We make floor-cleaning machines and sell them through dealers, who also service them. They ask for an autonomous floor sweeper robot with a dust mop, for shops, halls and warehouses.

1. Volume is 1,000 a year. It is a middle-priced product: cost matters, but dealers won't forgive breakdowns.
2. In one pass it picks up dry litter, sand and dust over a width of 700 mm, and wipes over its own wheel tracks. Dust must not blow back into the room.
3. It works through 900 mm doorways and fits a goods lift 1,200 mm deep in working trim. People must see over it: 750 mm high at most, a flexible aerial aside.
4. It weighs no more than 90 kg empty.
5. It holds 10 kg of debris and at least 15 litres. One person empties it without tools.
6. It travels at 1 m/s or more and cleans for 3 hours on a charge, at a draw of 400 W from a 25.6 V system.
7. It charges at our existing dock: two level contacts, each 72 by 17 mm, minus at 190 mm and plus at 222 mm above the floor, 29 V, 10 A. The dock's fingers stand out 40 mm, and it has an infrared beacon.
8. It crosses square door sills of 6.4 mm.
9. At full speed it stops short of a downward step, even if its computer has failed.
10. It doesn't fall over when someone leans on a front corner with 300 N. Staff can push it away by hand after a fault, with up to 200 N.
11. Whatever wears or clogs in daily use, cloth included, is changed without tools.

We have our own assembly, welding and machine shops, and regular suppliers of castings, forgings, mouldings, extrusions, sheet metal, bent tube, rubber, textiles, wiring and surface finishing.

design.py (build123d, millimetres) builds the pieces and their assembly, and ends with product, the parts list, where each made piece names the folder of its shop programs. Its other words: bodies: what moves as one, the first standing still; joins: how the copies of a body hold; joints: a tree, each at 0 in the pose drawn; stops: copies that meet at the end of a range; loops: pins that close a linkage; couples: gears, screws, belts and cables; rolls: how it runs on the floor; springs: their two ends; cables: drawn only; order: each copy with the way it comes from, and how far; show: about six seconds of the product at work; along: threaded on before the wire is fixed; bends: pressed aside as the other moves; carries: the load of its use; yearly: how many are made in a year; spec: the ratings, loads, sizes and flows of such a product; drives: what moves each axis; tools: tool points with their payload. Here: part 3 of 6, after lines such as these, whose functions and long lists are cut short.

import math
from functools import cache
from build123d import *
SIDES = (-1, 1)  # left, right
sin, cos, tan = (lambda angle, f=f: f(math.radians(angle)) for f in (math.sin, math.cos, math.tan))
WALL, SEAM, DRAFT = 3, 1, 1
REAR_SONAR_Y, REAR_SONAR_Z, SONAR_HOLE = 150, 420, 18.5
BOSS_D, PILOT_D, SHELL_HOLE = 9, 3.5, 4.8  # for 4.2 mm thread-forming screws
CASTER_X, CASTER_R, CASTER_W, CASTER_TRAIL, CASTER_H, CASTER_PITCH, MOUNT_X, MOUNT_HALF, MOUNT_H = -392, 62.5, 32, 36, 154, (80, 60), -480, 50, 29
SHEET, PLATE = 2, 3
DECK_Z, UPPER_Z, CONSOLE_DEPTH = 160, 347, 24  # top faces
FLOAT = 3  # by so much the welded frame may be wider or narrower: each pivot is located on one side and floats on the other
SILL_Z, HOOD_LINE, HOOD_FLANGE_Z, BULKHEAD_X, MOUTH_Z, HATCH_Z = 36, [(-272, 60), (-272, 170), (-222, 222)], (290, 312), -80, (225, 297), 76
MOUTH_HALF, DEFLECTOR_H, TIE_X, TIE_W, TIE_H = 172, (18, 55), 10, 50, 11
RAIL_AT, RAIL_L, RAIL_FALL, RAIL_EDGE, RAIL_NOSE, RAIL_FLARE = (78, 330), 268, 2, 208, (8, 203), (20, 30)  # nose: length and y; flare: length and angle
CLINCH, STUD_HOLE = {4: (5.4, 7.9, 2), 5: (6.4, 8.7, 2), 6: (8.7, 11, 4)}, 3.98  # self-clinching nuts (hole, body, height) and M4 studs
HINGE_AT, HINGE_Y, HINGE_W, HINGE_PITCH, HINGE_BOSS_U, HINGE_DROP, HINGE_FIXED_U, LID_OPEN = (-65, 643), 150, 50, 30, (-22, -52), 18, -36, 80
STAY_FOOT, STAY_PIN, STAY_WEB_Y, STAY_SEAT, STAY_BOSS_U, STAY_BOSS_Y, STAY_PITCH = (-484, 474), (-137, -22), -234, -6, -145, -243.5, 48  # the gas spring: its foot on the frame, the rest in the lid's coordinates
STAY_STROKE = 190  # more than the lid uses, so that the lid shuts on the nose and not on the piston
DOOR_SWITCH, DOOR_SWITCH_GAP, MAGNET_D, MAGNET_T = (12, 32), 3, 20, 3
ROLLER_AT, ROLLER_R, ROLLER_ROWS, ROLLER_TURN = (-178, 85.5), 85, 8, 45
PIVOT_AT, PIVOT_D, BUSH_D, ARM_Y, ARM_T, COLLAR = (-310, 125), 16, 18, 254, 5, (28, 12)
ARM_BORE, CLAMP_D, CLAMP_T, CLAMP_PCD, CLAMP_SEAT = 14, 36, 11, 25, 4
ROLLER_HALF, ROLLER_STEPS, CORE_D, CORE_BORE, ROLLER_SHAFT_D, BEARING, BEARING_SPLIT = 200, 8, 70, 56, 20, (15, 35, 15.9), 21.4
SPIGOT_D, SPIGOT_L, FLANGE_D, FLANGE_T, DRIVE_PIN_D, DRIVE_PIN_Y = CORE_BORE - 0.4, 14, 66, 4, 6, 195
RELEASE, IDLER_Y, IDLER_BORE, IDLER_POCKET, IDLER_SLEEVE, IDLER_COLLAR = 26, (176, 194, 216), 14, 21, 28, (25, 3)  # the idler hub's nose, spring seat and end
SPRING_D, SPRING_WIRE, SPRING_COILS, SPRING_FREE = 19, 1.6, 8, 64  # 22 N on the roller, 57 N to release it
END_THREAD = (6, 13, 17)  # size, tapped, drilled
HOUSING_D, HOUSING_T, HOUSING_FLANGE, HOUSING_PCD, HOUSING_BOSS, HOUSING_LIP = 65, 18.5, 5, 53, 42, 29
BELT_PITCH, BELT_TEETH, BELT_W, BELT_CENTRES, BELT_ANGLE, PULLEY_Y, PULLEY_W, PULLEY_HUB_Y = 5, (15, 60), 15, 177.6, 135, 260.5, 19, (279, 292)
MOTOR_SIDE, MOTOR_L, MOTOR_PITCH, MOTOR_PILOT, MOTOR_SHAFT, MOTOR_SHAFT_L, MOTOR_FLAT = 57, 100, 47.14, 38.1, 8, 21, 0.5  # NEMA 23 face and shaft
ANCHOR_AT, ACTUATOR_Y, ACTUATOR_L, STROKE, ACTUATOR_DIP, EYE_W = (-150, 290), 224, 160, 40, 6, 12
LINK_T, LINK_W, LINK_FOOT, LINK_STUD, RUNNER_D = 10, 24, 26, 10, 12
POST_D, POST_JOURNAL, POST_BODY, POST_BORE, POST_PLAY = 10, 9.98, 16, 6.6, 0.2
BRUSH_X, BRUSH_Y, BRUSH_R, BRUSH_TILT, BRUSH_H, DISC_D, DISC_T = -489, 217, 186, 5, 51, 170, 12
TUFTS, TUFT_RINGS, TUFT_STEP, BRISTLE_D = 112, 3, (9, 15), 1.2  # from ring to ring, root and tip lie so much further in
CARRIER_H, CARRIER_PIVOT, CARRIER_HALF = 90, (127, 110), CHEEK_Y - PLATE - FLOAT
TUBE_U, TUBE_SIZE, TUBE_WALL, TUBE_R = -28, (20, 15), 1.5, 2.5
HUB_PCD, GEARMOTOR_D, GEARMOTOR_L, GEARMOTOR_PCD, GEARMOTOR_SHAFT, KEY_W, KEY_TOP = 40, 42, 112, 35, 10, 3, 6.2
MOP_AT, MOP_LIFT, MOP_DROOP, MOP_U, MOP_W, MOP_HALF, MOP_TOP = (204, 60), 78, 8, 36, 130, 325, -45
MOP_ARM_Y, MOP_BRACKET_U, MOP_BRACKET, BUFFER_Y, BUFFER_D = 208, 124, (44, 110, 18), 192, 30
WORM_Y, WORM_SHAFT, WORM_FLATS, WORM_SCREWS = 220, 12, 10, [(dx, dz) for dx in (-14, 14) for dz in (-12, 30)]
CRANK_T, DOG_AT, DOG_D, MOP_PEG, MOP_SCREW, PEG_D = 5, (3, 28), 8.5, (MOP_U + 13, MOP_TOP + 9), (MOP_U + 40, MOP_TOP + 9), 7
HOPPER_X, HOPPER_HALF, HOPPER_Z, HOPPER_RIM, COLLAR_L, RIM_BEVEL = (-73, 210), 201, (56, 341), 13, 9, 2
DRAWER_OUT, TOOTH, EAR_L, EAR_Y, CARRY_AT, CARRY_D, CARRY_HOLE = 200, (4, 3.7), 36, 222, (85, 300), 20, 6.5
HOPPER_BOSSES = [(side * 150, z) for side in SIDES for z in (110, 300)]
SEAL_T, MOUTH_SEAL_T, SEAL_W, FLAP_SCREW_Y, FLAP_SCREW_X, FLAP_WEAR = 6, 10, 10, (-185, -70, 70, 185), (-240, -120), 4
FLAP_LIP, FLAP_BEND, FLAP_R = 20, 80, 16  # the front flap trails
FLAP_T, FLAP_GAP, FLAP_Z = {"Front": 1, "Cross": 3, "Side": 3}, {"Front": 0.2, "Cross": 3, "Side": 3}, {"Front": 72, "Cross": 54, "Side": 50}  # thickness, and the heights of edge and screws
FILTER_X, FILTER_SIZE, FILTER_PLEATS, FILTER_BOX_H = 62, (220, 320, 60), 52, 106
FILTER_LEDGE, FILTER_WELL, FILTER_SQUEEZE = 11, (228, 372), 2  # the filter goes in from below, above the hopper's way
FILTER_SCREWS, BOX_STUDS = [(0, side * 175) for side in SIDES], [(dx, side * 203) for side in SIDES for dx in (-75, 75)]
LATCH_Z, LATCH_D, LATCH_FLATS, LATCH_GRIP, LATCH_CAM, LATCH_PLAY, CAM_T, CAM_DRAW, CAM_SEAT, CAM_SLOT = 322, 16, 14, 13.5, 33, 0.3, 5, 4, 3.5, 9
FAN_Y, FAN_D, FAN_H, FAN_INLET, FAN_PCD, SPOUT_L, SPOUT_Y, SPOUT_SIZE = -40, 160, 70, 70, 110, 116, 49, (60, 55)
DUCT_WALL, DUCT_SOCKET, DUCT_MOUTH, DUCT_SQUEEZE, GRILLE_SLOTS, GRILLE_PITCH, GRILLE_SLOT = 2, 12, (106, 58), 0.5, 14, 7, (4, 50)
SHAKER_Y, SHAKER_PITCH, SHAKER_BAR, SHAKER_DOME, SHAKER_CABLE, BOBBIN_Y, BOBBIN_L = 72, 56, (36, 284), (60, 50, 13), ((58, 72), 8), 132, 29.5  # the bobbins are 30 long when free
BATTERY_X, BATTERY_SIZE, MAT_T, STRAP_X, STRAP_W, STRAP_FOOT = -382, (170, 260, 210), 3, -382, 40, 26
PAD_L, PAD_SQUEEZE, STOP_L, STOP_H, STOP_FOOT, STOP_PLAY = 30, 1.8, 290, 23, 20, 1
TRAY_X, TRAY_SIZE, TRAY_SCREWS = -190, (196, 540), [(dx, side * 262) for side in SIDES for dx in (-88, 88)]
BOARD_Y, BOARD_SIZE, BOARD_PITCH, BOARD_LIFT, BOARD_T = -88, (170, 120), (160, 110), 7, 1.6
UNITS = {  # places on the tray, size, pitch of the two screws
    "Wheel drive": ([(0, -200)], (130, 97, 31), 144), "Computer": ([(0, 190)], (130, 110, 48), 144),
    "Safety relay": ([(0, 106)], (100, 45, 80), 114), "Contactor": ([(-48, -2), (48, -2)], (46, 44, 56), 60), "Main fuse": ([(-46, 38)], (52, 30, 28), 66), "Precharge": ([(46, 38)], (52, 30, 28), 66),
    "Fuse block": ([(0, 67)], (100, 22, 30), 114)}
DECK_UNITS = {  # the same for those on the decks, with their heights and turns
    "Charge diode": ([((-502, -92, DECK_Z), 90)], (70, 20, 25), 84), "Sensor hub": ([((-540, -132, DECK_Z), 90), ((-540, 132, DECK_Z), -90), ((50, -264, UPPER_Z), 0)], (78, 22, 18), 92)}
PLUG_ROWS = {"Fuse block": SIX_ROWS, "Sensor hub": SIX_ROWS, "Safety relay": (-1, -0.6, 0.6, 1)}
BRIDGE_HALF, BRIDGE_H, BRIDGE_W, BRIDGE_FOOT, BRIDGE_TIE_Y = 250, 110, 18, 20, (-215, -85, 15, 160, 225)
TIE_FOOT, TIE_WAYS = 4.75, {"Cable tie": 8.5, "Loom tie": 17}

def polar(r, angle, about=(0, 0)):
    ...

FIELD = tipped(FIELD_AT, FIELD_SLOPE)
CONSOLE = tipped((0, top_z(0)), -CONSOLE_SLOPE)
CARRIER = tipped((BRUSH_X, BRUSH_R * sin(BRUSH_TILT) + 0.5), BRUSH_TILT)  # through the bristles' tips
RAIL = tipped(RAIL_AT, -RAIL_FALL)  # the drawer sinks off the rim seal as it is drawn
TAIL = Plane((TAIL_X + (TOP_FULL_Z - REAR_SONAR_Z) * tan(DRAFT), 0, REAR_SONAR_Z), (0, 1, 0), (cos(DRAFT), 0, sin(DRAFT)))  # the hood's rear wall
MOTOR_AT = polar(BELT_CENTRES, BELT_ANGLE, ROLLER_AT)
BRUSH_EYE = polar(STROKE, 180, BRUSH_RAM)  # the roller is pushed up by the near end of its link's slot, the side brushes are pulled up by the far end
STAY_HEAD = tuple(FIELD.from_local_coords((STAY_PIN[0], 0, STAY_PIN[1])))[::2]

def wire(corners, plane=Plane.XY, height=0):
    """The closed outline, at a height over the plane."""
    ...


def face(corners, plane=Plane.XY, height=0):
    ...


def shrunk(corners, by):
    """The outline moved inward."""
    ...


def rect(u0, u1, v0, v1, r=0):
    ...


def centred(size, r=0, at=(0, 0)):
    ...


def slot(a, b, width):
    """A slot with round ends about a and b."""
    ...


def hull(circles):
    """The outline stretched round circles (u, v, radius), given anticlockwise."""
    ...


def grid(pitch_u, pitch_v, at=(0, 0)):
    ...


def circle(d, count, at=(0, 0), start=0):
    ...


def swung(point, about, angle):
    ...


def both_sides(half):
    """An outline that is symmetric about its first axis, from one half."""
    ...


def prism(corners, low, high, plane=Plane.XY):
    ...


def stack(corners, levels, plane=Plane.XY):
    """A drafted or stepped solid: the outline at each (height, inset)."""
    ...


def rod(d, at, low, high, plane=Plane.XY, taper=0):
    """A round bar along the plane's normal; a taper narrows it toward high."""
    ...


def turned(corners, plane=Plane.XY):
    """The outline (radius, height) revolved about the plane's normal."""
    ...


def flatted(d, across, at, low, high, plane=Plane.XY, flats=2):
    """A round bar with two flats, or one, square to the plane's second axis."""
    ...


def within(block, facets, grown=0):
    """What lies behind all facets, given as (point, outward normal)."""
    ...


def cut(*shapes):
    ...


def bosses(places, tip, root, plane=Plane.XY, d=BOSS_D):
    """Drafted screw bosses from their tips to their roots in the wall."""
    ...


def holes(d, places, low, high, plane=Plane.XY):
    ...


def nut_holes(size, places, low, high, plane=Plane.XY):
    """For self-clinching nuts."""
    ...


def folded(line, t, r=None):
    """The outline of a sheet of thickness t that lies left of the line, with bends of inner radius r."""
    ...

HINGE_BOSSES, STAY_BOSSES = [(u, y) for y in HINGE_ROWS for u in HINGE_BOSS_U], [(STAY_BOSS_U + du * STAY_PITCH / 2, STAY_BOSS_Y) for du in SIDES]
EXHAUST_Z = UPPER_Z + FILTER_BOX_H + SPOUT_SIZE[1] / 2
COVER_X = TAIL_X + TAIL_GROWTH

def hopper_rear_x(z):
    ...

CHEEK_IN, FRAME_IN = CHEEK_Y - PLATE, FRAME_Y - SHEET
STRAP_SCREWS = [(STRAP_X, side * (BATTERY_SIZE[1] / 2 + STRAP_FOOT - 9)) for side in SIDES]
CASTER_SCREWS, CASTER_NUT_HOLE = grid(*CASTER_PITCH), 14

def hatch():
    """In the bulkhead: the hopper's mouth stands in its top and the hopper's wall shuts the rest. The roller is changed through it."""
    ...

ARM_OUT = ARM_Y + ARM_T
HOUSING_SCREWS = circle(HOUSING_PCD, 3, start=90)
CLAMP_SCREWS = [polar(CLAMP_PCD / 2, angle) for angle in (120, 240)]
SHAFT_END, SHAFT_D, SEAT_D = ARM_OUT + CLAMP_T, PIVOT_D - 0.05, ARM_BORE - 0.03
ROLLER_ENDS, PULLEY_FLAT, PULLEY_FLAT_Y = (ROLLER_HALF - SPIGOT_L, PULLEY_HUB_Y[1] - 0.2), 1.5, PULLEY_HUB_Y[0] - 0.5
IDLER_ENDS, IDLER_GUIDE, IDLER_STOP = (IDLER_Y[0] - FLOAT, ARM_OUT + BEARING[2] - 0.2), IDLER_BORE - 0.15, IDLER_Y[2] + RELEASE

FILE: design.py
def end_thread(end):
    d, tapped_to, drilled_to = (END_THREAD[0], *(end - math.copysign(depth, end) for depth in END_THREAD[1:]))
    return [rod(d, (0, 0), end, tapped_to), drill_point(d - 1, tapped_to, drilled_to)]


def make_cross_shaft():
    r, seat = SHAFT_D / 2, SEAT_D / 2
    with BuildPart() as shaft:
        add(turned(both_sides([(0, SHAFT_END), (seat - 0.5, SHAFT_END), (seat, SHAFT_END - 0.5), (seat, ARM_Y), (r, ARM_Y)])))
    return shaft.part


def make_arm_clamp():
    """A slit collar, screwed to the arm's face. The roller is set level, and then one screw draws it shut on the cross shaft."""
    r, at = CLAMP_D / 2, (CLAMP_PCD / 2, CLAMP_T / 2)
    with BuildPart() as clamp:
        add(ring(CLAMP_D, SEAT_D, CLAMP_T))
        cut(prism(rect(0, r, -0.75, 0.75), 0, CLAMP_T), *holes(4.5, CLAMP_SCREWS, 0, CLAMP_T))
        cut(rod(7.5, at, CLAMP_SEAT, r, Plane.XZ), rod(4.5, at, 0, CLAMP_SEAT, Plane.XZ), rod(4, at, -r, 0, Plane.XZ))
    return clamp.part


def drill_point(d, start, end):
    """The tapping drill's hole beyond a thread."""
    return turned([(0, start), (d / 2, start), (d / 2, end), (0, end + math.copysign(d / 2 / tan(59), end - start))])


def make_pivot_bush():
    """Flanged plain bush 16 x 18 x 8; its flange stands on z = 0."""
    return turned([(PIVOT_D / 2, -6.5), (BUSH_D / 2, -6.5), (BUSH_D / 2, 0), (12, 0), (12, 1.5), (PIVOT_D / 2, 1.5)])


def make_collar():
    return ring(COLLAR[0], PIVOT_D, COLLAR[1]) - rod(6, (0, COLLAR[1] / 2), 0, COLLAR[0], Plane.XZ)


def journal_end(end):
    """A stub shaft's outline from the bearing's shoulder outward."""
    r = BEARING[0] / 2
    return [(ROLLER_SHAFT_D / 2, ARM_OUT), (r, ARM_OUT), (r, end - 0.5), (r - 0.5, end), (0, end)]


def make_roller_shaft():
    """The driven stub: its journal takes a 3202 bearing, a flat the pulley, and a cross hole the pin that drives the roller."""
    r, (inner, outer) = ROLLER_SHAFT_D / 2, ROLLER_ENDS
    with BuildPart() as shaft:
        add(turned([(0, inner), (r - 0.5, inner), (r, inner + 0.5), *journal_end(outer)]))
        cut(prism(rect(-10, 10, BEARING[0] / 2 - PULLEY_FLAT, 10), PULLEY_FLAT_Y, outer), *end_thread(outer), rod(DRIVE_PIN_D, (0, DRIVE_PIN_Y), -r - 1, r + 1, Plane.XZ))
    return shaft.part


def make_drive_hub():
    r, nose, back = SPIGOT_D / 2, ROLLER_HALF - SPIGOT_L, ROLLER_HALF + FLANGE_T
    with BuildPart() as hub:
        add(turned([(0, nose), (r - 3, nose), (r, nose + 4), (r, ROLLER_HALF), (FLANGE_D / 2, ROLLER_HALF), (FLANGE_D / 2, back), (0, back)]))
        cut(rod(ROLLER_SHAFT_D, (0, 0), nose, back), rod(DRIVE_PIN_D, (0, DRIVE_PIN_Y), -r - 1, r + 1, Plane.XZ))
    return hub.part


def make_idler_shaft():
    """The other stub: the idler hub slides on it, and its collar backs the spring."""
    r, (inner, outer), (collar, width) = IDLER_GUIDE / 2, IDLER_ENDS, IDLER_COLLAR
    with BuildPart() as shaft:
        add(turned([(0, inner), (r - 0.5, inner), (r, inner + 0.5), (r, IDLER_STOP), (collar / 2, IDLER_STOP), (collar / 2, IDLER_STOP + width), (ROLLER_SHAFT_D / 2, IDLER_STOP + width), *journal_end(outer)]))
        cut(*end_thread(outer), *(hole.moved(Pos(0, 0, 2 * inner)) for hole in end_thread(-inner)))
    return shaft.part


def make_idler_hub():
    """The roller is pushed against it until its other end leaves the drive hub, and then swung out on its cone through the bulkhead's hatch."""
    (nose, seat, end), sleeve, back = IDLER_Y, IDLER_SLEEVE / 2, ROLLER_HALF + FLANGE_T
    with BuildPart() as hub:
        add(turned([(0, nose), (sleeve, nose), (SPIGOT_D / 2, ROLLER_HALF - 4), (SPIGOT_D / 2, ROLLER_HALF), (FLANGE_D / 2, ROLLER_HALF), (FLANGE_D / 2, back), (sleeve, back), (sleeve, end), (0, end)]))
        cut(rod(IDLER_BORE, (0, 0), nose, seat), rod(IDLER_POCKET, (0, 0), seat, end))
    return hub.part


def make_idler_spring():
    with BuildPart() as spring:
        with BuildSketch():
            Circle(SPRING_D / 2)
            Circle(SPRING_D / 2 - SPRING_WIRE, mode=Mode.SUBTRACT)
        extrude(amount=IDLER_STOP - IDLER_Y[1])
    return spring.part


def make_bearing_housing():
    seat, boss, lip = BEARING[1] / 2, HOUSING_BOSS / 2, HOUSING_LIP / 2
    with BuildPart() as housing:
        add(turned([(seat + 0.5, 0), (HOUSING_D / 2, 0), (HOUSING_D / 2, HOUSING_FLANGE), (boss, HOUSING_FLANGE), (boss, HOUSING_T - 0.5), (boss - 0.5, HOUSING_T), (lip, HOUSING_T), (lip, BEARING[2]), (seat, BEARING[2]), (seat, 0.5)]))
        cut(*holes(5.5, HOUSING_SCREWS, 0, HOUSING_FLANGE))
    return housing.part


def ring(outer, inner, height):
    return turned(rect(inner / 2, outer / 2, 0, height))


def make_bearing_ring(d):
    """The inner or the outer ring, by its seat. The rows of balls are drawn as one ridge"""
    r, width = BEARING_SPLIT / 2, BEARING[2]
    return turned([(d / 2, 0), (r, 0), (r, 3), (r + 3, 3), (r + 3, width - 3), (r, width - 3), (r, width), (d / 2, width)])


def make_roller_brush():
    """A hollow core with rows of bristles in a V. Notches in both ends take the drive pin."""
    step, floor = 2 * ROLLER_HALF / ROLLER_STEPS, DRIVE_PIN_Y - DRIVE_PIN_D / 2 - 1
    tuft = [(CORE_D / 2 - 2, -2.5), (ROLLER_R - 0.3, -6), (ROLLER_R - 0.3, 6), (CORE_D / 2 - 2, 2.5)]
    with BuildPart() as brush:
        add(turned(rect(CORE_BORE / 2, CORE_D / 2, -ROLLER_HALF, ROLLER_HALF)))
        cut(*(prism(centred((CORE_D + 2, DRIVE_PIN_D + 0.4)), side * floor, side * ROLLER_HALF).rotate(Axis.Z, turn) for side in SIDES for turn in (0, 90)))
        add([prism(tuft, side * (k * step + 1), side * ((k + 1) * step - 1)).rotate(Axis.Z, (row + 0.5) * 360 / ROLLER_ROWS + 15 * k) for side in SIDES for k in range(ROLLER_STEPS // 2) for row in range(ROLLER_ROWS)])
    return brush.part


def pitch_r(teeth):
    return teeth * BELT_PITCH / (2 * math.pi)


def pulley(teeth, bore, flat):
    """HTD 5M, with a D bore."""
    r = pitch_r(teeth) - 0.57
    with BuildPart() as wheel:
        add([rod(2 * r, (0, 0), 1, PULLEY_W - 1), rod(2 * r + 6, (0, 0), 0, 1), rod(2 * r + 6, (0, 0), PULLEY_W - 1, PULLEY_W)])
        cut(*holes(3.1, circle(2 * r - 1.2, teeth), 1, PULLEY_W - 1), flatted(bore, bore - flat, (0, 0), 0, PULLEY_W, flats=1))
    return wheel.part


def make_motor_pulley():
    with BuildPart() as wheel:
        add(pulley(BELT_TEETH[0], MOTOR_SHAFT, MOTOR_FLAT))
        cut(rod(4, (0, PULLEY_W / 2), -PULLEY_W, 0, Plane.XZ))
    return wheel.part


def make_roller_pulley():
    """Its web is offset, so that its rim runs round the bearing housing."""
    foot, web, end = (y - PULLEY_Y for y in (ARM_OUT + BEARING[2], *PULLEY_HUB_Y))
    with BuildPart() as wheel:
        add([pulley(BELT_TEETH[1], BEARING[0], PULLEY_FLAT), rod(88, (0, 0), web, web + 4), rod(30, (0, 0), web, end)])
        cut(rod(80, (0, 0), 0, web), flatted(BEARING[0], BEARING[0] - PULLEY_FLAT, (0, 0), web, end, flats=1))
        add(turned(rect(BEARING[0] / 2, 10.5, foot, web)))
    return wheel.part


def make_belt():
    loop = lambda out: hull([(*MOTOR_AT, pitch_r(BELT_TEETH[0]) - 0.57 + out), (*ROLLER_AT, pitch_r(BELT_TEETH[1]) - 0.57 + out)])
    middle = -PULLEY_Y - PULLEY_W / 2
    return prism(loop(1.8), middle - BELT_W / 2, middle + BELT_W / 2, Plane.XZ) - prism(loop(0), middle - BELT_W, middle + BELT_W, Plane.XZ)


def make_roller_motor():
    """Its face is z = 0."""
    with BuildPart() as motor:
        add([prism(centred((MOTOR_SIDE, MOTOR_SIDE), 5), -12, 0), rod(MOTOR_SIDE - 1, (0, 0), -MOTOR_L, -12), rod(MOTOR_PILOT, (0, 0), 0, 1.6)])
        cut(*holes(5, grid(MOTOR_PITCH, MOTOR_PITCH), -10, 0), rod(MOTOR_SHAFT + 0.05, (0, 0), -MOTOR_L + 10, 2), rod(30, (0, 0), -75, -20))
    return motor.part


def make_roller_motor_shaft():
    with BuildPart() as shaft:
        add([rod(MOTOR_SHAFT, (0, 0), -MOTOR_L + 10.1, MOTOR_SHAFT_L - 15), rod(29, (0, 0), -74.9, -20.1), flatted(MOTOR_SHAFT, MOTOR_SHAFT - MOTOR_FLAT, (0, 0), MOTOR_SHAFT_L - 15, MOTOR_SHAFT_L, flats=1)])
    return shaft.part

def make_actuator_case():
    """From its eye along +x, with the motor on top. The piston's ends are the end switches' stops."""
    with BuildPart() as case:
        add([rod(20, (0, 0), -EYE_W / 2, EYE_W / 2), prism(rect(0, 16, -8, 8), -EYE_W / 2, EYE_W / 2), prism(rect(15, 40, -15, 44, 8), -16, 16), rod(24, (0, 0), 39, ACTUATOR_L - LINK_FOOT - 1, Plane.YZ), rod(28, (29, 0), 39, 105, Plane.YZ)])
        cut(rod(POST_D + 0.05, (0, 0), -EYE_W, EYE_W), rod(18.2, (0, 0), 75, 81 + STROKE, Plane.YZ), rod(14.1, (0, 0), 80, ACTUATOR_L, Plane.YZ))
    return case.part


def make_actuator_rod():
    """From the near end of its link's slot along -x. It ends in an M6 stud."""
    with BuildPart() as ram:
        add([rod(6, (0, 0), -LINK_FOOT, LINK_STUD - LINK_FOOT, Plane.YZ), rod(14, (0, 0), 80 - ACTUATOR_L, -LINK_FOOT, Plane.YZ), rod(18, (0, 0), 75 - ACTUATOR_L, 81 - ACTUATOR_L, Plane.YZ)])
    return ram.part


def make_lift_link():
    """Screwed on the actuator's rod with thread lock. It only lifts: in its slot the post's bush is free to rise with the floor through the whole stroke."""
    with BuildPart() as link:
        add(prism(both_sides([(-LINK_FOOT, LINK_W / 2, 2), (STROKE + LINK_W / 2, LINK_W / 2, LINK_W / 2)]), -LINK_T / 2, LINK_T / 2))
        cut(prism(slot((0, 0), (STROKE, 0), RUNNER_D + 0.2), -LINK_T, LINK_T), *(hole.moved(Plane.YZ.location) for hole in end_thread(-LINK_FOOT)))
    return link.part


EYE_OUT, LINK_OUT = (ACTUATOR_Y + width / 2 + POST_PLAY for width in (EYE_W, LINK_T + 1))
POSTS = {  # the face that it stands on, where its journal starts, and what turns on it
    "Anchor post": (CHEEK_IN, EYE_OUT, EYE_W), "Roller post": (ARM_Y, LINK_OUT, LINK_T + 1), "Brush post": (CARRIER_HALF - PLATE, LINK_OUT, LINK_T + 1),
    "Mop post": (CHEEK_IN, MOP_ARM_Y + PLATE + FLOAT + POST_PLAY, PLATE + 2 * FLOAT), "Short post": (CHEEK_IN, CARRIER_HALF + POST_PLAY, PLATE), "Carrier bush": (CHEEK_IN, CHEEK_IN, PLATE + 2 * FLOAT)}


def post_body(name):
    return POSTS[name][0] - POSTS[name][1]


def post_length(name):
    return post_body(name) + POSTS[name][2] + 2 * POST_PLAY


def make_post(name):
    """A bronze pivot that an M6 screw clamps to a plate."""
    body, length, r = post_body(name), post_length(name), POST_JOURNAL / 2
    with BuildPart() as post:
        add(turned([(0, 0), *([(POST_BODY / 2, 0), (POST_BODY / 2, body)] if body else []), (r, body), (r, length - 0.3), (r - 0.3, length), (0, length)]))
        cut(rod(POST_BORE, (0, 0), 0, length))
    return post.part


CROSS_FLAP, SIDE_FLAP = 2 * CHEEK_IN - 14, 176


def flap_slots(length, thickness):
    """They let a flap down as it wears."""
    return [prism(centred((4.5, 4.5 + FLAP_WEAR), 2, (u, FLAP_WEAR / 2)), 0, thickness) for u, _ in flap_screws(length)]


def make_flap(kind):
    """Rubber skirt of the roller chamber, about its row of screws."""
    length = SIDE_FLAP if kind == "Side" else CROSS_FLAP
    with BuildPart() as flap:
        add(prism(rect(-length / 2, length / 2, FLAP_GAP[kind] - FLAP_Z[kind], 10, 2), 0, FLAP_T[kind]))
        cut(*flap_slots(length, FLAP_T[kind]))
    return flap.part


def make_front_flap():
    """Its thin lip trails on the floor: litter lifts it from ahead, and what the roller throws runs up it."""
    knee = (FLAP_GAP["Front"] + FLAP_T["Front"] + FLAP_LIP * cos(FLAP_BEND) - FLAP_Z["Front"], 0)
    with BuildPart() as flap:
        add(prism(folded([polar(FLAP_LIP, 180 + FLAP_BEND, knee), knee, (10, 0)], FLAP_T["Front"], FLAP_R), -CROSS_FLAP / 2, CROSS_FLAP / 2, Plane.YZ))
        cut(*flap_slots(CROSS_FLAP, FLAP_T["Front"]))
    return flap.part


def make_flap_strip(length):
    with BuildPart() as strip:
        with BuildSketch():
            RectangleRounded(length, 18, 2)
            with Locations(flap_screws(length)):
                Circle(2.25, mode=Mode.SUBTRACT)
        extrude(amount=SHEET)
    return strip.part


def flap_screws(length):
    return [(y, 0) for y in FLAP_SCREW_Y] if length == CROSS_FLAP else [(x - sum(FLAP_SCREW_X) / 2, 0) for x in FLAP_SCREW_X]


# ---- Side brushes, in the carrier's coordinates

GEARMOTOR_SCREWS = circle(GEARMOTOR_PCD, 4, start=45)
HUB_SCREWS = circle(HUB_PCD, 3)
DISC_TOP, HUB_H, HUB_D, HUB_FLANGE, HUB_BOSS, HUB_BORE, SET_SCREW_H = BRUSH_H + DISC_T, 19, 54, 7, 26, 10.02, 12.5
KEYWAY = KEY_W + 0.02, KEY_TOP + 0.2


def make_brush_carrier():
    """Swings on two flanges that reach the motors; the left one rises as the lift's lever."""
    pivot, flat = CARRIER_PIVOT, CARRIER_HALF - 2 * PLATE
    eye = tuple(CARRIER.to_local_coords(Vector(BRUSH_EYE[0], 0, BRUSH_EYE[1])))[::2]
    u0, u1, root = TUBE_U - TUBE_SIZE[0] / 2, pivot[0] + 20, CARRIER_H + 2 * PLATE + 2
    ears = {1: [(u0, root), (u1, root), (u1, pivot[1] + 13, 8), (pivot[0] - 12, pivot[1] + 13, 8), (u0, root + 8, 4)],
            -1: [(u0, root), (u1, root), (u1, eye[1] + 13, 11), (eye[0] - 12, eye[1] + 13, 11), (pivot[0] - 14, pivot[1] + 12, 10), (u0, root + 8, 4)]}
    outline = both_sides([(u0, flat), (u1, flat), (u1, 190, 6), (40, 165, 20), (-8, 110, 20)])  # cut back for the caster
    with BuildPart() as carrier:
        add(prism(outline, CARRIER_H, CARRIER_H + PLATE))
        add(prism(folded([(-CARRIER_HALF, root), (-CARRIER_HALF, CARRIER_H), (CARRIER_HALF, CARRIER_H), (CARRIER_HALF, root)], PLATE), u0, u1, Plane.YZ) - prism(rect(u0, u1, 5 - flat, flat - 5), 0, 200))
        for side in SIDES:
            add(prism(ears[side], -side * CARRIER_HALF, -side * (CARRIER_HALF - PLATE), Plane.XZ))
            cut(rod(25.4, (0, side * BRUSH_Y), 0, 200), *holes(4.5, circle(GEARMOTOR_PCD, 4, (0, side * BRUSH_Y), 45), 0, 200))
        cut(rod(POST_D + 0.3, pivot, -300, 300, Plane.XZ), rod(6.4, eye, 0, 300, Plane.XZ))
    return carrier.part


def make_torque_tube():
    """Welded under the carrier from ear to ear, it makes the right brush rise and fall with the left."""
    with BuildPart() as tube:
        with BuildSketch(Plane.XZ):
            RectangleRounded(*TUBE_SIZE, TUBE_R)
            offset(amount=-TUBE_WALL, mode=Mode.SUBTRACT)
        extrude(amount=CARRIER_HALF - 2 * PLATE, both=True)
    return tube.part


def make_brush_motor():
    """Planetary gear motor; its face is z = 0, and it stands above it."""
    with BuildPart() as motor:
        add([rod(GEARMOTOR_D, (0, 0), 0, 48), rod(GEARMOTOR_D - 2, (0, 0), 48, GEARMOTOR_L), rod(25, (0, 0), -2, 0)])
        cut(*holes(4, GEARMOTOR_SCREWS, 0, 8), rod(GEARMOTOR_SHAFT + 0.05, (0, 0), -2, 12), rod(24.2, (0, 0), 12, 18))
    return motor.part


def make_brush_motor_shaft():
    end = DISC_TOP + 1 - CARRIER_H - PLATE
    with BuildPart() as shaft:
        add([rod(24, (0, 0), 12.05, 17.95), rod(GEARMOTOR_SHAFT, (0, 0), end, 13), prism(rect(0, KEY_TOP, -KEY_W / 2, KEY_W / 2), end + 1, end + 17)])  # key DIN 6885, 3 x 3 x 16
    return shaft.part


def make_brush_hub():
    bore, boss = HUB_BORE / 2, HUB_BOSS / 2
    with BuildPart() as hub:
        add(turned([(bore, 0), (HUB_D / 2, 0), (HUB_D / 2, HUB_FLANGE), (boss, HUB_FLANGE), (boss, HUB_H - 0.5), (boss - 0.5, HUB_H), (bore + 0.5, HUB_H), (bore, HUB_H - 0.5)]))
        cut(*holes(5, HUB_SCREWS, 0, HUB_FLANGE), rod(5, (0, SET_SCREW_H), 0, boss + 1, Plane.YZ), prism(rect(0, KEYWAY[1], -KEYWAY[0] / 2, KEYWAY[0] / 2), 0, HUB_H))
    return hub.part


def make_side_brush():
    with BuildPart() as brush:
        add(turned([(7, BRUSH_H), (DISC_D / 2, BRUSH_H), (DISC_D / 2, DISC_TOP, 4), (7, DISC_TOP)]))
        cut(*holes(5.5, HUB_SCREWS, BRUSH_H, DISC_TOP))
    return brush.part


def make_bristles():
    """Rings of tufts under the brush's disc. Each tuft is drawn as a fan that is one bristle thick"""
    def fan(row):
        root, tip = Vector(DISC_D / 2 - 6 - row * TUFT_STEP[0], 0, BRUSH_H - 0.75), Vector(BRUSH_R - row * TUFT_STEP[1], 0, BRISTLE_D / 2)
        plane = Plane(root, tip - root, (tip - root).cross(Vector(0, 1, 0)))
        return prism(both_sides([(0, 1.5), ((tip - root).length, 3.2)]), -BRISTLE_D / 2, BRISTLE_D / 2, plane)
    with BuildPart() as bristles:
        add(turned(rect(DISC_D / 2 - 30, DISC_D / 2 - 2, BRUSH_H - 1.5, BRUSH_H)))
        add([fan(row).rotate(Axis.Z, (k + row / TUFT_RINGS) * 360 / TUFTS) for row in range(TUFT_RINGS) for k in range(TUFTS)])
    return bristles.part


# ---- Mop, about its pivot as it lies on the floor

MOP_OUTLINE = rect(MOP_U, MOP_U + MOP_W, -MOP_HALF, MOP_HALF, 50)
MOP_JIG_HOLES = [(MOP_BRACKET_U, side * BUFFER_Y) for side in SIDES]  # under the brackets


def make_mop_plate():
    with BuildPart() as plate:
        add(prism(MOP_OUTLINE, MOP_TOP - SHEET, MOP_TOP))
        cut(*holes(5.5, MOP_JIG_HOLES, MOP_TOP - SHEET, MOP_TOP))
    return plate.part


def make_mop_bracket():
    """A channel on the plate, which meets the buffer."""
    width, length, height = MOP_BRACKET
    with BuildPart() as bracket:
        add(prism(folded([(width / 2, 0), (width / 2, height), (-width / 2, height), (-width / 2, 0)], SHEET), -length / 2, length / 2, Plane.XZ))
        cut(*holes(5.5, [(0, y) for y in range(-24, 25, 12)], 0, height))
    return bracket.part


CRANK_Y = MOP_ARM_Y + PLATE + POST_PLAY + post_body("Short post")


def make_mop_arm(driven):
    """Free on its post, and short enough for the drawer's slots to pass it. The crank's dog lifts the right one by its tail"""
    end, edge, top = MOP_SCREW[0] + 9, DOG_AT[0] - DOG_D / 2, DOG_AT[1] + 7
    hub = [(4, 16, 4), (edge, 17, 2), (edge, top, 3), (-13, top, 5), (-15, 0, 9)] if driven else [(4, 16, 10), (-15, 4, 9)]
    outline = [(-10, -11, 9), (MOP_U + 4, MOP_TOP + 1, 5), (end, MOP_TOP + 1, 3), (end, MOP_TOP + 17, 3), (MOP_U + 14, MOP_TOP + 17, 15), *hub]
    with BuildPart() as link:
        add(prism(outline, 0, PLATE, Plane.XZ))
        cut(*(rod(d, at, 0, PLATE, Plane.XZ) for d, at in ((POST_D + 0.3, (0, 0)), (4, MOP_PEG), (5.5, MOP_SCREW))))
    return link.part


def make_mop_crank():
    with BuildPart() as crank:
        add(prism(hull([(0, 0, 13), (*DOG_AT, 8)]), 0, CRANK_T, Plane.XZ))
        cut(flatted(WORM_SHAFT + 0.15, WORM_FLATS + 0.15, (0, 0), 0, CRANK_T, Plane.XZ), rod(5, DOG_AT, 0, CRANK_T, Plane.XZ))
    return crank.part


def make_mop_lug():
    """Its fork slides onto the arm's peg and one thumb screw holds it, so that the mop comes off by hand"""
    with BuildPart() as lug:
        add(prism([(MOP_U + 7, MOP_TOP), (MOP_U + 62, MOP_TOP), (MOP_U + 52, MOP_TOP + 17, 5), (MOP_U + 7, MOP_TOP + 17, 2)], 0, PLATE, Plane.XZ))
        cut(*nut_holes(5, [MOP_SCREW], 0, PLATE, Plane.XZ), prism(slot((MOP_U, MOP_PEG[1]), MOP_PEG, PEG_D + 0.4), 0, PLATE, Plane.XZ))
    return lug.part


def make_mop_cloth():
    """A fringed pad whose hem is pulled over both ends of the plate."""
    under, pile = MOP_TOP - SHEET, 0.4 - MOP_AT[1]
    rim = wire(shrunk(MOP_OUTLINE, -3))
    with BuildPart() as cloth:
        add(prism(shrunk(MOP_OUTLINE, -7), under - 7, MOP_TOP + 3))
        cut(prism(shrunk(MOP_OUTLINE, -0.3), under, MOP_TOP + 0.3), prism(shrunk(MOP_OUTLINE, 4), under, 0), prism(rect(0, 300, -MOP_ARM_Y - 12, MOP_ARM_Y + 12), under, 0),
            prism(rect(MOP_U + MOP_W - 3, 300, -MOP_ARM_Y, MOP_ARM_Y), pile, 0))
        fringe = []
        for k in range(120):
            root = rim.position_at(k / 120) + Vector(0, 0, under - 4)
            way = rim.tangent_at(k / 120).cross(Vector(0, 0, 1)) * (7 + 3 * (k % 3)) + Vector(0, 0, pile + 2.2 - root.Z)
            if abs(root.Y) > MOP_ARM_Y + 4 or root.X < MOP_U:
                fringe.append(Solid.make_cylinder(2.2, way.length, Plane(root, z_dir=way)))
        add(fringe + [prism(centred((9, 2 * MOP_HALF - 70), 4, (MOP_U + 11 + 18 * k, 0)), pile, under - 6) for k in range(7)])
    return cloth.part


def make_buffer():
    """Polyurethane, with an M6 stud."""
    return turned([(0, -10), (3, -10), (3, 0), (BUFFER_D / 2, 0), (BUFFER_D / 2, 15.8, 1.5), (0, 15.8)])


def make_mop_motor():
    """Worm gear motor on the right cheek, about its output."""
    with BuildPart() as motor:
        add([prism(rect(-20, 20, -20, 42, 4), -CHEEK_IN, -WORM_Y, Plane.XZ), rod(26, (0, (CHEEK_IN + WORM_Y) / 2), 41, 100)])
        cut(*holes(4, WORM_SCREWS, -CHEEK_IN, 8 - CHEEK_IN, Plane.XZ), rod(14.05, (0, 0), -CHEEK_IN + 3, -WORM_Y, Plane.XZ), rod(28.4, (0, 0), -WORM_Y - 16, -WORM_Y - 6, Plane.XZ))
    return motor.part


def make_mop_motor_shaft():
    with BuildPart() as shaft:
        add([rod(14, (0, 0), 3.1 - CHEEK_IN, -CRANK_Y - CRANK_T, Plane.XZ), rod(28, (0, 0), -WORM_Y - 15.95, -WORM_Y - 6.05, Plane.XZ), flatted(WORM_SHAFT, WORM_FLATS, (0, 0), -CRANK_Y - CRANK_T, -CRANK_Y - 0.2, Plane.XZ)])
        cut(rod(6, (0, 0), -CRANK_Y - 14, -CRANK_Y, Plane.XZ))
    return shaft.part


# ---- Hopper, filter and fan

HOPPER_OUTLINE, HOPPER_MOUTH = rect(*HOPPER_X, -HOPPER_HALF, HOPPER_HALF, 14), rect(-MOUTH_HALF, MOUTH_HALF, *MOUTH_Z, 8)


@cache
def hopper_body(depth):
    floor, top = HOPPER_Z[0] + depth, HOPPER_Z[1] + depth
    with BuildPart() as body:
        add(stack(HOPPER_OUTLINE, [(z, depth + (HOPPER_Z[1] - z) * tan(DRAFT)) for z in (floor, top)]))
        fillet(body.edges().group_by(Axis.Z)[0], 7 - depth)
    return body.solid()


def hopper_runner():
    """Under the right rim a wedge that slides on the rail and a tooth that meets its nose; at its front an ear, ramped at both ends, that runs under the guide."""
    front, rear, edge, under = HOPPER_X[0] + 22, HOPPER_X[1] - 22, HOPPER_HALF + HOPPER_RIM, HOPPER_Z[1] - WALL
    stop = RAIL.from_local_coords((RAIL_L / 2 - RAIL_NOSE[0] - DRAWER_OUT, 0, 0))
    wedge = within(stack(rect(front, rear, edge - WALL, edge), [(under, 0), (under - 20, 0.3)]), [(RAIL.origin, -RAIL.z_dir), ((front, 0, under), (-sin(30), 0, -cos(30)))])
    tooth = stack(rect(stop.X - TOOTH[0], stop.X, HOPPER_HALF - 1.5, RAIL_EDGE - 1.5), [(z, (stop.Z - z) * tan(DRAFT)) for z in (under, stop.Z - TOOTH[1])])
    x0, x1 = HOPPER_X[0] + 14, HOPPER_X[0] + 14 + EAR_L
    ear = [(x0, under), (x1, under), (x1, under + WALL / 2), (x1 - 8, under + WALL), (x0 + 2, under + WALL), (x0, under + WALL / 2)]
    return [wedge, tooth, prism(ear, -EAR_Y, 1 - HOPPER_HALF, Plane.XZ)]


@cache
def hopper_moulding():
    front, top = HOPPER_X[0], HOPPER_Z[1]
    with BuildPart() as hopper:
        add([hopper_body(0), prism(rect(HOPPER_X[0] + 14, HOPPER_X[1] - 14, -HOPPER_HALF - HOPPER_RIM, HOPPER_HALF + HOPPER_RIM, 8), HOPPER_Z[1] - WALL, HOPPER_Z[1])])
        add(stack(HOPPER_MOUTH, [(HOPPER_X[0] + 3 - COLLAR_L, 0.6 - WALL), (HOPPER_X[0] + 4.5, 0.3 - WALL)], Plane.YZ))  # the collar stiffens the wall against the seal
        add([part for right in hopper_runner() for part in (right, right.mirror(Plane.XZ))])
        cut(hopper_body(WALL), hopper_mouth())
        cut(prism([(front - 1, top - RIM_BEVEL - 1), (front + RIM_BEVEL, top), (front - 1, top)], -HOPPER_HALF, HOPPER_HALF, Plane.XZ),
            Solid.extrude(face(shrunk(HOPPER_OUTLINE, WALL + 0.1), height=top - RIM_BEVEL), (RIM_BEVEL, 0, RIM_BEVEL)))  # both cross walls are bevelled to run under the seal
    return hopper.part


def hopper_mouth():
    return stack(HOPPER_MOUTH, [(HOPPER_X[0] - 60, -1), (HOPPER_X[0] + 8, 0.2)], Plane.YZ)


def make_hopper():
    """An open bin that hangs on the rails by its rim."""
    with BuildPart() as hopper:
        add(hopper_moulding())
        cut(*holes(SHELL_HOLE, HOPPER_BOSSES, HOPPER_X[1] - 15, HOPPER_X[1] + 1, Plane.YZ), rod(CARRY_HOLE, CARRY_AT, -HOPPER_HALF, HOPPER_HALF, Plane.XZ))
    return hopper.part


def hopper_side_y(z):
    return HOPPER_HALF - (HOPPER_Z[1] - z) * tan(DRAFT)


CARRY_END = round(hopper_side_y(CARRY_AT[1] - CARRY_D / 2) - WALL, 1)


def make_carry_bar():
    """Across the hopper, over the full drawer's centre of mass."""
    with BuildPart() as bar:
        with BuildSketch():
            Circle(CARRY_D / 2)
        extrude(amount=CARRY_END, both=True)
        chamfer(bar.edges().filter_by(GeomType.CIRCLE), 0.5)
        cut(*end_thread(CARRY_END), *end_thread(-CARRY_END))
    return bar.part


def gasket(inner, thickness):
    """Soft open-cell polyurethane, 4 kPa when squeezed by a third: each seal pushes with about 50 N."""
    with BuildPart() as seal:
        add(prism(shrunk(inner, -SEAL_W), 0, thickness))
        cut(prism(inner, 0, thickness))
    return seal.part


def make_mouth_seal():
    return gasket(hatch(), MOUTH_SEAL_T)


def make_rim_seal():
    return gasket(shrunk(HOPPER_OUTLINE, (WALL + SEAL_W) / 2), SEAL_T)


def make_filter():
    """Pleated polyester in a moulded frame."""
    length, width, height = FILTER_SIZE
    pitch = (width - 20) / FILTER_PLEATS
    zigzag = [(10 - width / 2 + k * pitch / 2, 2 + (height - 5.5) * (k % 2)) for k in range(2 * FILTER_PLEATS + 1)]
    with BuildPart() as panel:
        add(prism(centred(FILTER_SIZE, 12), 0, height) - prism(FILTER_WINDOW, 0, height))
        add(prism(zigzag + [(y, z + 3) for y, z in reversed(zigzag)], 10 - length / 2, length / 2 - 10, Plane.YZ))
    return panel.part


def make_filter_gasket():
    return prism(shrunk(centred(FILTER_SIZE, 12), 1), 0, SEAL_T) - prism(shrunk(centred(FILTER_SIZE, 14), 9), 0, SEAL_T)


def make_filter_frame():
    """Holds the filter up; it is screwed hard against the box's ledge."""
    with BuildPart() as frame:
        add(prism(shrunk(centred(FILTER_WELL, 12), 1), -PLATE, 0))
        cut(prism(FILTER_WINDOW, -PLATE, 0), *holes(6, FILTER_SCREWS, -PLATE, 0))
    return frame.part


FILTER_WINDOW = shrunk(centred(FILTER_SIZE, 16), 12)
FAN_SCREWS, SHAKER_STUDS, BOBBINS = circle(FAN_PCD, 4, (0, FAN_Y), 45), [(0, SHAKER_Y + side * SHAKER_PITCH / 2) for side in SIDES], [(0, side * BOBBIN_Y) for side in SIDES]


@cache
def filter_box_body(depth):
    """A well for frame and thumb screws, the filter's pocket, and above the step for its gasket the clean room, with a dome over the shaker."""
    ledge, step, top = FILTER_LEDGE + WALL - depth, FILTER_LEDGE + FILTER_SIZE[2] + SEAL_T - FILTER_SQUEEZE + WALL - depth, FILTER_BOX_H - depth
    levels = ((FILTER_WELL, 12, -depth, ledge, -2, -1.7), (FILTER_SIZE, 12, ledge, step, -2, -0.8), (FILTER_SIZE, 18, step, top, 11, 11.8))
    well, pocket, room = (stack(centred(size, r), [(low, depth - WALL + wide), (high, depth - WALL + narrow)]) for size, r, low, high, wide, narrow in levels)
    return well + pocket + room + stack(centred(SHAKER_DOME, 8, (0, SHAKER_Y)), [(top, depth - WALL), (top + SHAKER_DOME[2], depth - WALL + 0.4)])


@cache
def filter_box_moulding():
    with BuildPart() as box:
        add([filter_box_body(0), prism(centred((FILTER_WELL[0] + 24, FILTER_WELL[1] + 52), 14), 0, WALL), *bosses(FILTER_SCREWS, FILTER_LEDGE + 15, FILTER_LEDGE + 1, d=12)])
        cut(filter_box_body(WALL), rod(FAN_INLET, (0, FAN_Y), 0, FILTER_BOX_H), *holes(4.5, FAN_SCREWS + BOBBINS, WALL, FILTER_BOX_H), rod(SHAKER_CABLE[1], SHAKER_CABLE[0], WALL, FILTER_BOX_H), *holes(5.5, BOX_STUDS, 0, WALL))
        cut(*(rod(5.6, at, FILTER_LEDGE, FILTER_LEDGE + 12, taper=0.6) for at in FILTER_SCREWS))
    return box.part


def make_filter_box():
    with BuildPart() as box:
        add(filter_box_moulding())
        cut(*(drill_point(6, FILTER_LEDGE, FILTER_LEDGE + 9).moved(Pos(*at)) for at in FILTER_SCREWS))  # for heat-set inserts
    return box.part


def make_fan():
    """Centrifugal blower: it draws from below and blows to the rear."""
    width, height = SPOUT_SIZE
    with BuildPart() as fan:
        add([rod(FAN_D, (0, 0), 0, height), prism(centred(SPOUT_SIZE, 3, (SPOUT_Y, height / 2)), 0, SPOUT_L, Plane.YZ), rod(70, (0, 0), height, FAN_H)])
        cut(rod(FAN_D - 6, (0, 0), 9, FAN_H - 18), prism(rect(0, SPOUT_L, SPOUT_Y + 3 - width / 2, SPOUT_Y - 3 + width / 2), 9, FAN_H - 18), rod(FAN_INLET, (0, 0), 0, 9), *holes(4, circle(FAN_PCD, 4, start=45), 0, 8))
        add([rod(36, (0, 0), 25, FAN_H - 17), rod(120, (0, 0), FAN_H - 23, FAN_H - 20), *(prism(rect(36, 59, -1, 1), 12, FAN_H - 22).rotate(Axis.Z, a) for a in range(0, 360, 30))])
    return fan.part


DUCT_X = FILTER_X + SPOUT_L - DUCT_SOCKET


def duct_body(grown):
    spout, mouth = centred(SPOUT_SIZE, 3, (FAN_Y + SPOUT_Y, EXHAUST_Z)), centred(DUCT_MOUTH, 6, (0, EXHAUST_Z - REAR_SONAR_Z))
    socket = [wire(shrunk(spout, -grown - ease), Plane.YZ, x) for x, ease in ((DUCT_X, -0.1), (DUCT_X + DUCT_SOCKET, 0.05))]
    return Solid.make_loft([*socket, wire(shrunk(mouth, -grown), TAIL, DUCT_SQUEEZE - WALL)], ruled=True)


def make_exhaust_duct():
    """A rubber boot on the fan's spout that presses on the hood round the grille, so that no air from the hopper passes the electronics."""
    with BuildPart() as duct:
        add(duct_body(DUCT_WALL))
        cut(duct_body(0))
    return duct.part


def make_shaker():
    with BuildPart() as shaker:
        add([prism(centred((36, SHAKER_PITCH + 14), 4), 0, 3), prism(centred((36, 24)), 0, 9), rod(34, (0, 19), -22, 22, Plane.YZ)])
        cut(*holes(4.5, [(0, side * SHAKER_PITCH / 2) for side in SIDES], 0, 3))
    return shaker.part


def make_shaker_bar():
    """Carries the shaker across the tips of all pleats; two rubber bobbins press it on and keep the shaking off box and fan."""
    with BuildPart() as bar:
        with BuildSketch():
            RectangleRounded(*SHAKER_BAR, 6)
            with Locations(SHAKER_STUDS + BOBBINS):
                Circle(STUD_HOLE / 2, mode=Mode.SUBTRACT)
        extrude(amount=PLATE)
    return bar.part


def make_bobbin():
    return turned([(0, 6), (2, 6), (2, 0), (7.5, 0), (7.5, BOBBIN_L), (2, BOBBIN_L), (2, BOBBIN_L - 6), (0, BOBBIN_L - 6)])


# ---- Quarter-turn latch of the drawer, on the rear cover's face

LATCH_LUG = rect(0, 6, -1, 1)  # its stop, which runs in the housing


def make_latch_housing():
    with BuildPart() as housing:
        add([turned([(0, 0), (11, 0), (11, 3, 1.5), (0, 3)]), flatted(LATCH_D, LATCH_FLATS, (0, 0), 0.1 - LATCH_GRIP, 0)])
        cut(rod(9.1, (0, 0), -LATCH_GRIP, 3), rod(12.4, (0, 0), -8.1, -4.9) & prism(rect(-1, 7, -1, 7), -9, 0))
    return housing.part


def make_latch_knob():
    with BuildPart() as knob:
        add([rod(18, (0, 0), 3.05, 5), prism(centred((6, 44), 2.5), 5, 21), rod(9, (0, 0), -LATCH_GRIP, 4), prism(centred((6, 6)), -LATCH_GRIP - CAM_SEAT, -LATCH_GRIP), prism(LATCH_LUG, -8, -5)])
        cut(rod(4, (0, 0), -LATCH_GRIP - CAM_T, 2.5 - LATCH_GRIP))
    return knob.part


def make_latch_bar():
    """An angle inside the rear cover that leads the latch's pull to the hopper's corners."""
    top, half = 16, HOPPER_HALF - 15
    with BuildPart() as bar:
        add(prism(folded([(-14, -WALL), (top, -WALL), (top, hopper_rear_x(LATCH_Z + top) - COVER_X)][::-1], SHEET), -half, half, Plane.YZ))
        cut(flatted(LATCH_D + 0.3, LATCH_FLATS + 0.3, (0, 0), -WALL - SHEET, -WALL), prism(rect(-LATCH_CAM - 2, LATCH_CAM + 2, -LATCH_GRIP - CAM_SLOT, 1 - LATCH_GRIP, 1), -top, SHEET - top, Plane.XZ))
    return bar.part


def make_latch_cam():
    """Its ramped edge draws the drawer in against the seals."""
    with BuildPart() as cam:
        add(prism(hull([(0, 0, 7), (9, LATCH_CAM - 8, 7), (-2, LATCH_CAM - 7, 7)]), -LATCH_GRIP - CAM_T, -LATCH_GRIP))
        cut(prism(centred((6.1, 6.1)), -LATCH_GRIP - CAM_T, 0), prism([(16.1, -LATCH_GRIP - CAM_DRAW), (16.1, 0.1 - LATCH_GRIP), (1, 0.1 - LATCH_GRIP)], -LATCH_CAM, -12, Plane.XZ))
    return cam.part


# ---- The lid's gas spring, and its hinge drawn at y = 0

STAY_L = math.dist(STAY_FOOT, STAY_HEAD)
STAY_TRAVEL, STAY_Y = math.dist(STAY_FOOT, swung(STAY_HEAD, HINGE_AT, -LID_OPEN)) - STAY_L, FRAME_IN - CHEEK_IN + ACTUATOR_Y


def stay_eye(way):
    return rod(17, (0, 0), -EYE_W / 2, EYE_W / 2) + prism(rect(0, way * 16, -4, 4), -4, 4) - rod(POST_D + 0.05, (0, 0), -EYE_W, EYE_W)


def make_stay_rod():
    """From its eye along +x."""
    shortest = STAY_L + STAY_TRAVEL - STAY_STROKE
    with BuildPart() as ram:
        add([stay_eye(1), rod(8, (0, 0), 15, shortest - 26, Plane.YZ), rod(14.9, (0, 0), shortest - 30, shortest - 22, Plane.YZ)])
    return ram.part


def make_stay_tube():
    """From its eye along -x. The piston meets its guide when the lid is open."""
    with BuildPart() as tube:
        add([stay_eye(-1), rod(18, (0, 0), -STAY_STROKE - 45, -15, Plane.YZ)])
        cut(rod(15, (0, 0), -STAY_STROKE - 30, -22, Plane.YZ), rod(8.05, (0, 0), -STAY_L, -30, Plane.YZ))
    return tube.part


def make_stay_bracket():
    """In the lid's coordinates."""
    u, h, inner = STAY_BOSS_U, STAY_PIN[1], STAY_WEB_Y + PLATE
    with BuildPart() as bracket:
        add(prism(folded([(inner, h - 12), (inner, STAY_SEAT), (STAY_BOSS_Y - 9, STAY_SEAT)], PLATE), u - STAY_PITCH / 2 - 9, u + STAY_PITCH / 2 + 9, Plane.YZ))
        cut(*holes(SHELL_HOLE, STAY_BOSSES, STAY_SEAT - PLATE, STAY_SEAT), *nut_holes(6, [STAY_PIN], -inner, -STAY_WEB_Y, Plane.XZ))
    return bracket.part


def hinge_block(plane, u0, u1, h0, h1, y0, y1):
    return prism(rect(u0, u1, y0, y1), h0, h1, plane)


def make_hinge_base():
    u, _, h = CONSOLE.to_local_coords(Vector(HINGE_AT[0], 0, HINGE_AT[1]))
    half, floor = HINGE_W / 2, -CONSOLE_DEPTH
    with BuildPart() as base:
        add([hinge_block(CONSOLE, u + 4, HINGE_FIXED_U + 9, floor, floor + 3, -half, half), rod(5, HINGE_AT, -half, half, Plane.XZ)])
        for side in SIDES:
            add([rod(10, HINGE_AT, side * 13, side * half, Plane.XZ), hinge_block(CONSOLE, u - 3, u + 2, floor, h, side * 13, side * half), hinge_block(CONSOLE, u, u + 5, floor, floor + 3, side * 13, side * half)])
        cut(*holes(5.5, [(HINGE_FIXED_U, dy * HINGE_PITCH / 2) for dy in SIDES], floor, floor + 3, CONSOLE))
    return base.part


def make_hinge_leaf():
    u, _, h = FIELD.to_local_coords(Vector(HINGE_AT[0], 0, HINGE_AT[1]))
    crank = [(u - 3, h + 2), (u - 20, -HINGE_DROP), (u - 20, -HINGE_DROP - 3), (u - 16, -HINGE_DROP - 3), (u + 1, h - 2)]
    with BuildPart() as leaf:
        add([rod(10, HINGE_AT, -12.8, 12.8, Plane.XZ), prism(crank, -12.8, 12.8, Plane.XZ).moved(FIELD.location), hinge_block(FIELD, HINGE_BOSS_U[1] - 9, u - 19, -HINGE_DROP - 3, -HINGE_DROP, -HINGE_W / 2, HINGE_W / 2)])
        cut(rod(5.05, HINGE_AT, -13, 13, Plane.XZ), *holes(SHELL_HOLE, [(u, dy * HINGE_PITCH / 2) for u in HINGE_BOSS_U for dy in SIDES], -HINGE_DROP - 3, -HINGE_DROP, FIELD))
    return leaf.part


# ---- Electrics

BATTERY_TOP = DECK_Z + MAT_T + BATTERY_SIZE[2]
TRAY_TOP = UPPER_Z + PLATE
BOARD_HOLES = grid(*BOARD_PITCH) + [(side * 23, side * BOARD_PITCH[1] / 2) for side in SIDES]
STANDOFFS = [(x, BOARD_Y + y) for x, y in BOARD_HOLES]


def unit_screws(name):
    places, _, pitch = UNITS[name]
    return [(x + dx * pitch / 2, y) for x, y in places for dx in SIDES]


UNIT_SCREWS = [at for name in UNITS for at in unit_screws(name)]
BRIDGE_SCREWS = [(0, side * (BRIDGE_HALF + BRIDGE_FOOT - 7)) for side in SIDES]


def make_tray():
    with BuildPart() as tray:
        with BuildSketch():
            RectangleRounded(*TRAY_SIZE, 6)
            for d, places in ((4.5, TRAY_SCREWS), (4.2, STANDOFFS), (CLINCH[4][0], UNIT_SCREWS + BRIDGE_SCREWS)):
                with Locations(places):
                    Circle(d / 2, mode=Mode.SUBTRACT)
        extrude(amount=PLATE)
    return tray.part


def make_harness_bridge():
    """Carries the loom across the tray, between the rows of plugs."""
    half, end = BRIDGE_HALF, BRIDGE_HALF + BRIDGE_FOOT
    with BuildPart() as bridge:
        add(prism(folded([(-end, 0), (-half, 0), (-half, BRIDGE_H), (half, BRIDGE_H), (half, 0), (end, 0)], SHEET), -BRIDGE_W / 2, BRIDGE_W / 2, Plane.YZ))
        cut(*holes(4.5, BRIDGE_SCREWS, 0, SHEET))
    return bridge.part


def make_control_board():
    with BuildPart() as board:
        with BuildSketch():
            Rectangle(*BOARD_SIZE)
            with Locations(BOARD_HOLES):
                Circle(1.6, mode=Mode.SUBTRACT)
        extrude(amount=BOARD_T)
    return board.part


def make_unit(name):
    """A cased unit with two lugs and two or more rows of plugs."""
    _, size, pitch = (UNITS | DECK_UNITS)[name]
    with BuildPart() as unit:
        add([prism(centred(size, 3), 0, size[2]), prism(centred((pitch + 12, 18), 3), 0, 3)])
        cut(*holes(4.5, [(dx * pitch / 2, 0) for dx in SIDES], 0, 3))
        if size[1] > 90:
            cut(*(prism(centred((size[0] - 40, 4), 0, (0, y)), size[2] - 6, size[2]) for y in range(-40, 41, 8)))  # fins
        add([prism(centred((10, size[1] * 0.6), 1, (end * (size[0] / 2 - 9), 0)), size[2], size[2] + 7) for end in PLUG_ROWS.get(name, SIDES)])
    return unit.part

def make_grommet(hole, length, bore=None):
    r, inner = hole / 2, (bore or hole - 5) / 2
    return turned([(inner, -length - 2), (r, -length - 2), (r + 1.2, -length), (r, -length), (r, 0), (r + 2, 0), (r + 2, 1.5), (inner, 1.5)])


def make_battery():
    with BuildPart() as battery:
        add([prism(centred(BATTERY_SIZE, 8), 0, BATTERY_SIZE[2]), *holes(18, [(52, -70), (52, 70)], BATTERY_SIZE[2], BATTERY_SIZE[2] + 12)])
    return battery.part


def make_battery_mat():
    with BuildPart() as mat:
        with BuildSketch():
            RectangleRounded(*BATTERY_SIZE[:2], 8)
            with Locations(grid(*CASTER_PITCH, (CASTER_X - BATTERY_X, 0))):
                Circle(CASTER_NUT_HOLE / 2, mode=Mode.SUBTRACT)
        extrude(amount=MAT_T)
    return mat.part


def make_battery_strap():
    half, top = BATTERY_SIZE[1] / 2 + 2.2, BATTERY_TOP - DECK_Z + SEAL_T - PAD_SQUEEZE
    with BuildPart() as strap:
        add(prism(folded([(-half - STRAP_FOOT, 0), (-half, 0), (-half, top), (half, top), (half, 0), (half + STRAP_FOOT, 0)], SHEET), -STRAP_W / 2, STRAP_W / 2, Plane.YZ))
        cut(*holes(5.5, [(0, y) for _, y in STRAP_SCREWS], 0, SHEET))
    return strap.part


def make_strap_pad():
    with BuildPart() as pad:
        with BuildSketch():
            RectangleRounded(STRAP_W, PAD_L, 3)
        extrude(amount=SEAL_T)
    return pad.part


def make_cable_tie(way):
    """The cables run along x."""
    middle = (0, TIE_FOOT + way / 2)
    with BuildPart() as mount:
        add([prism(centred((18, 14), 2), 0, 2), prism(centred((5, 6)), 2, 4.5), rod(way + 2.5, middle, -2.5, 2.5, Plane.YZ)])
        cut(rod(way, middle, -3, 3, Plane.YZ))
    return mount.part


def make_door_switch():
    """From its sensing face back."""
    return rod(DOOR_SWITCH[0], (0, 0), -DOOR_SWITCH[1], 0)
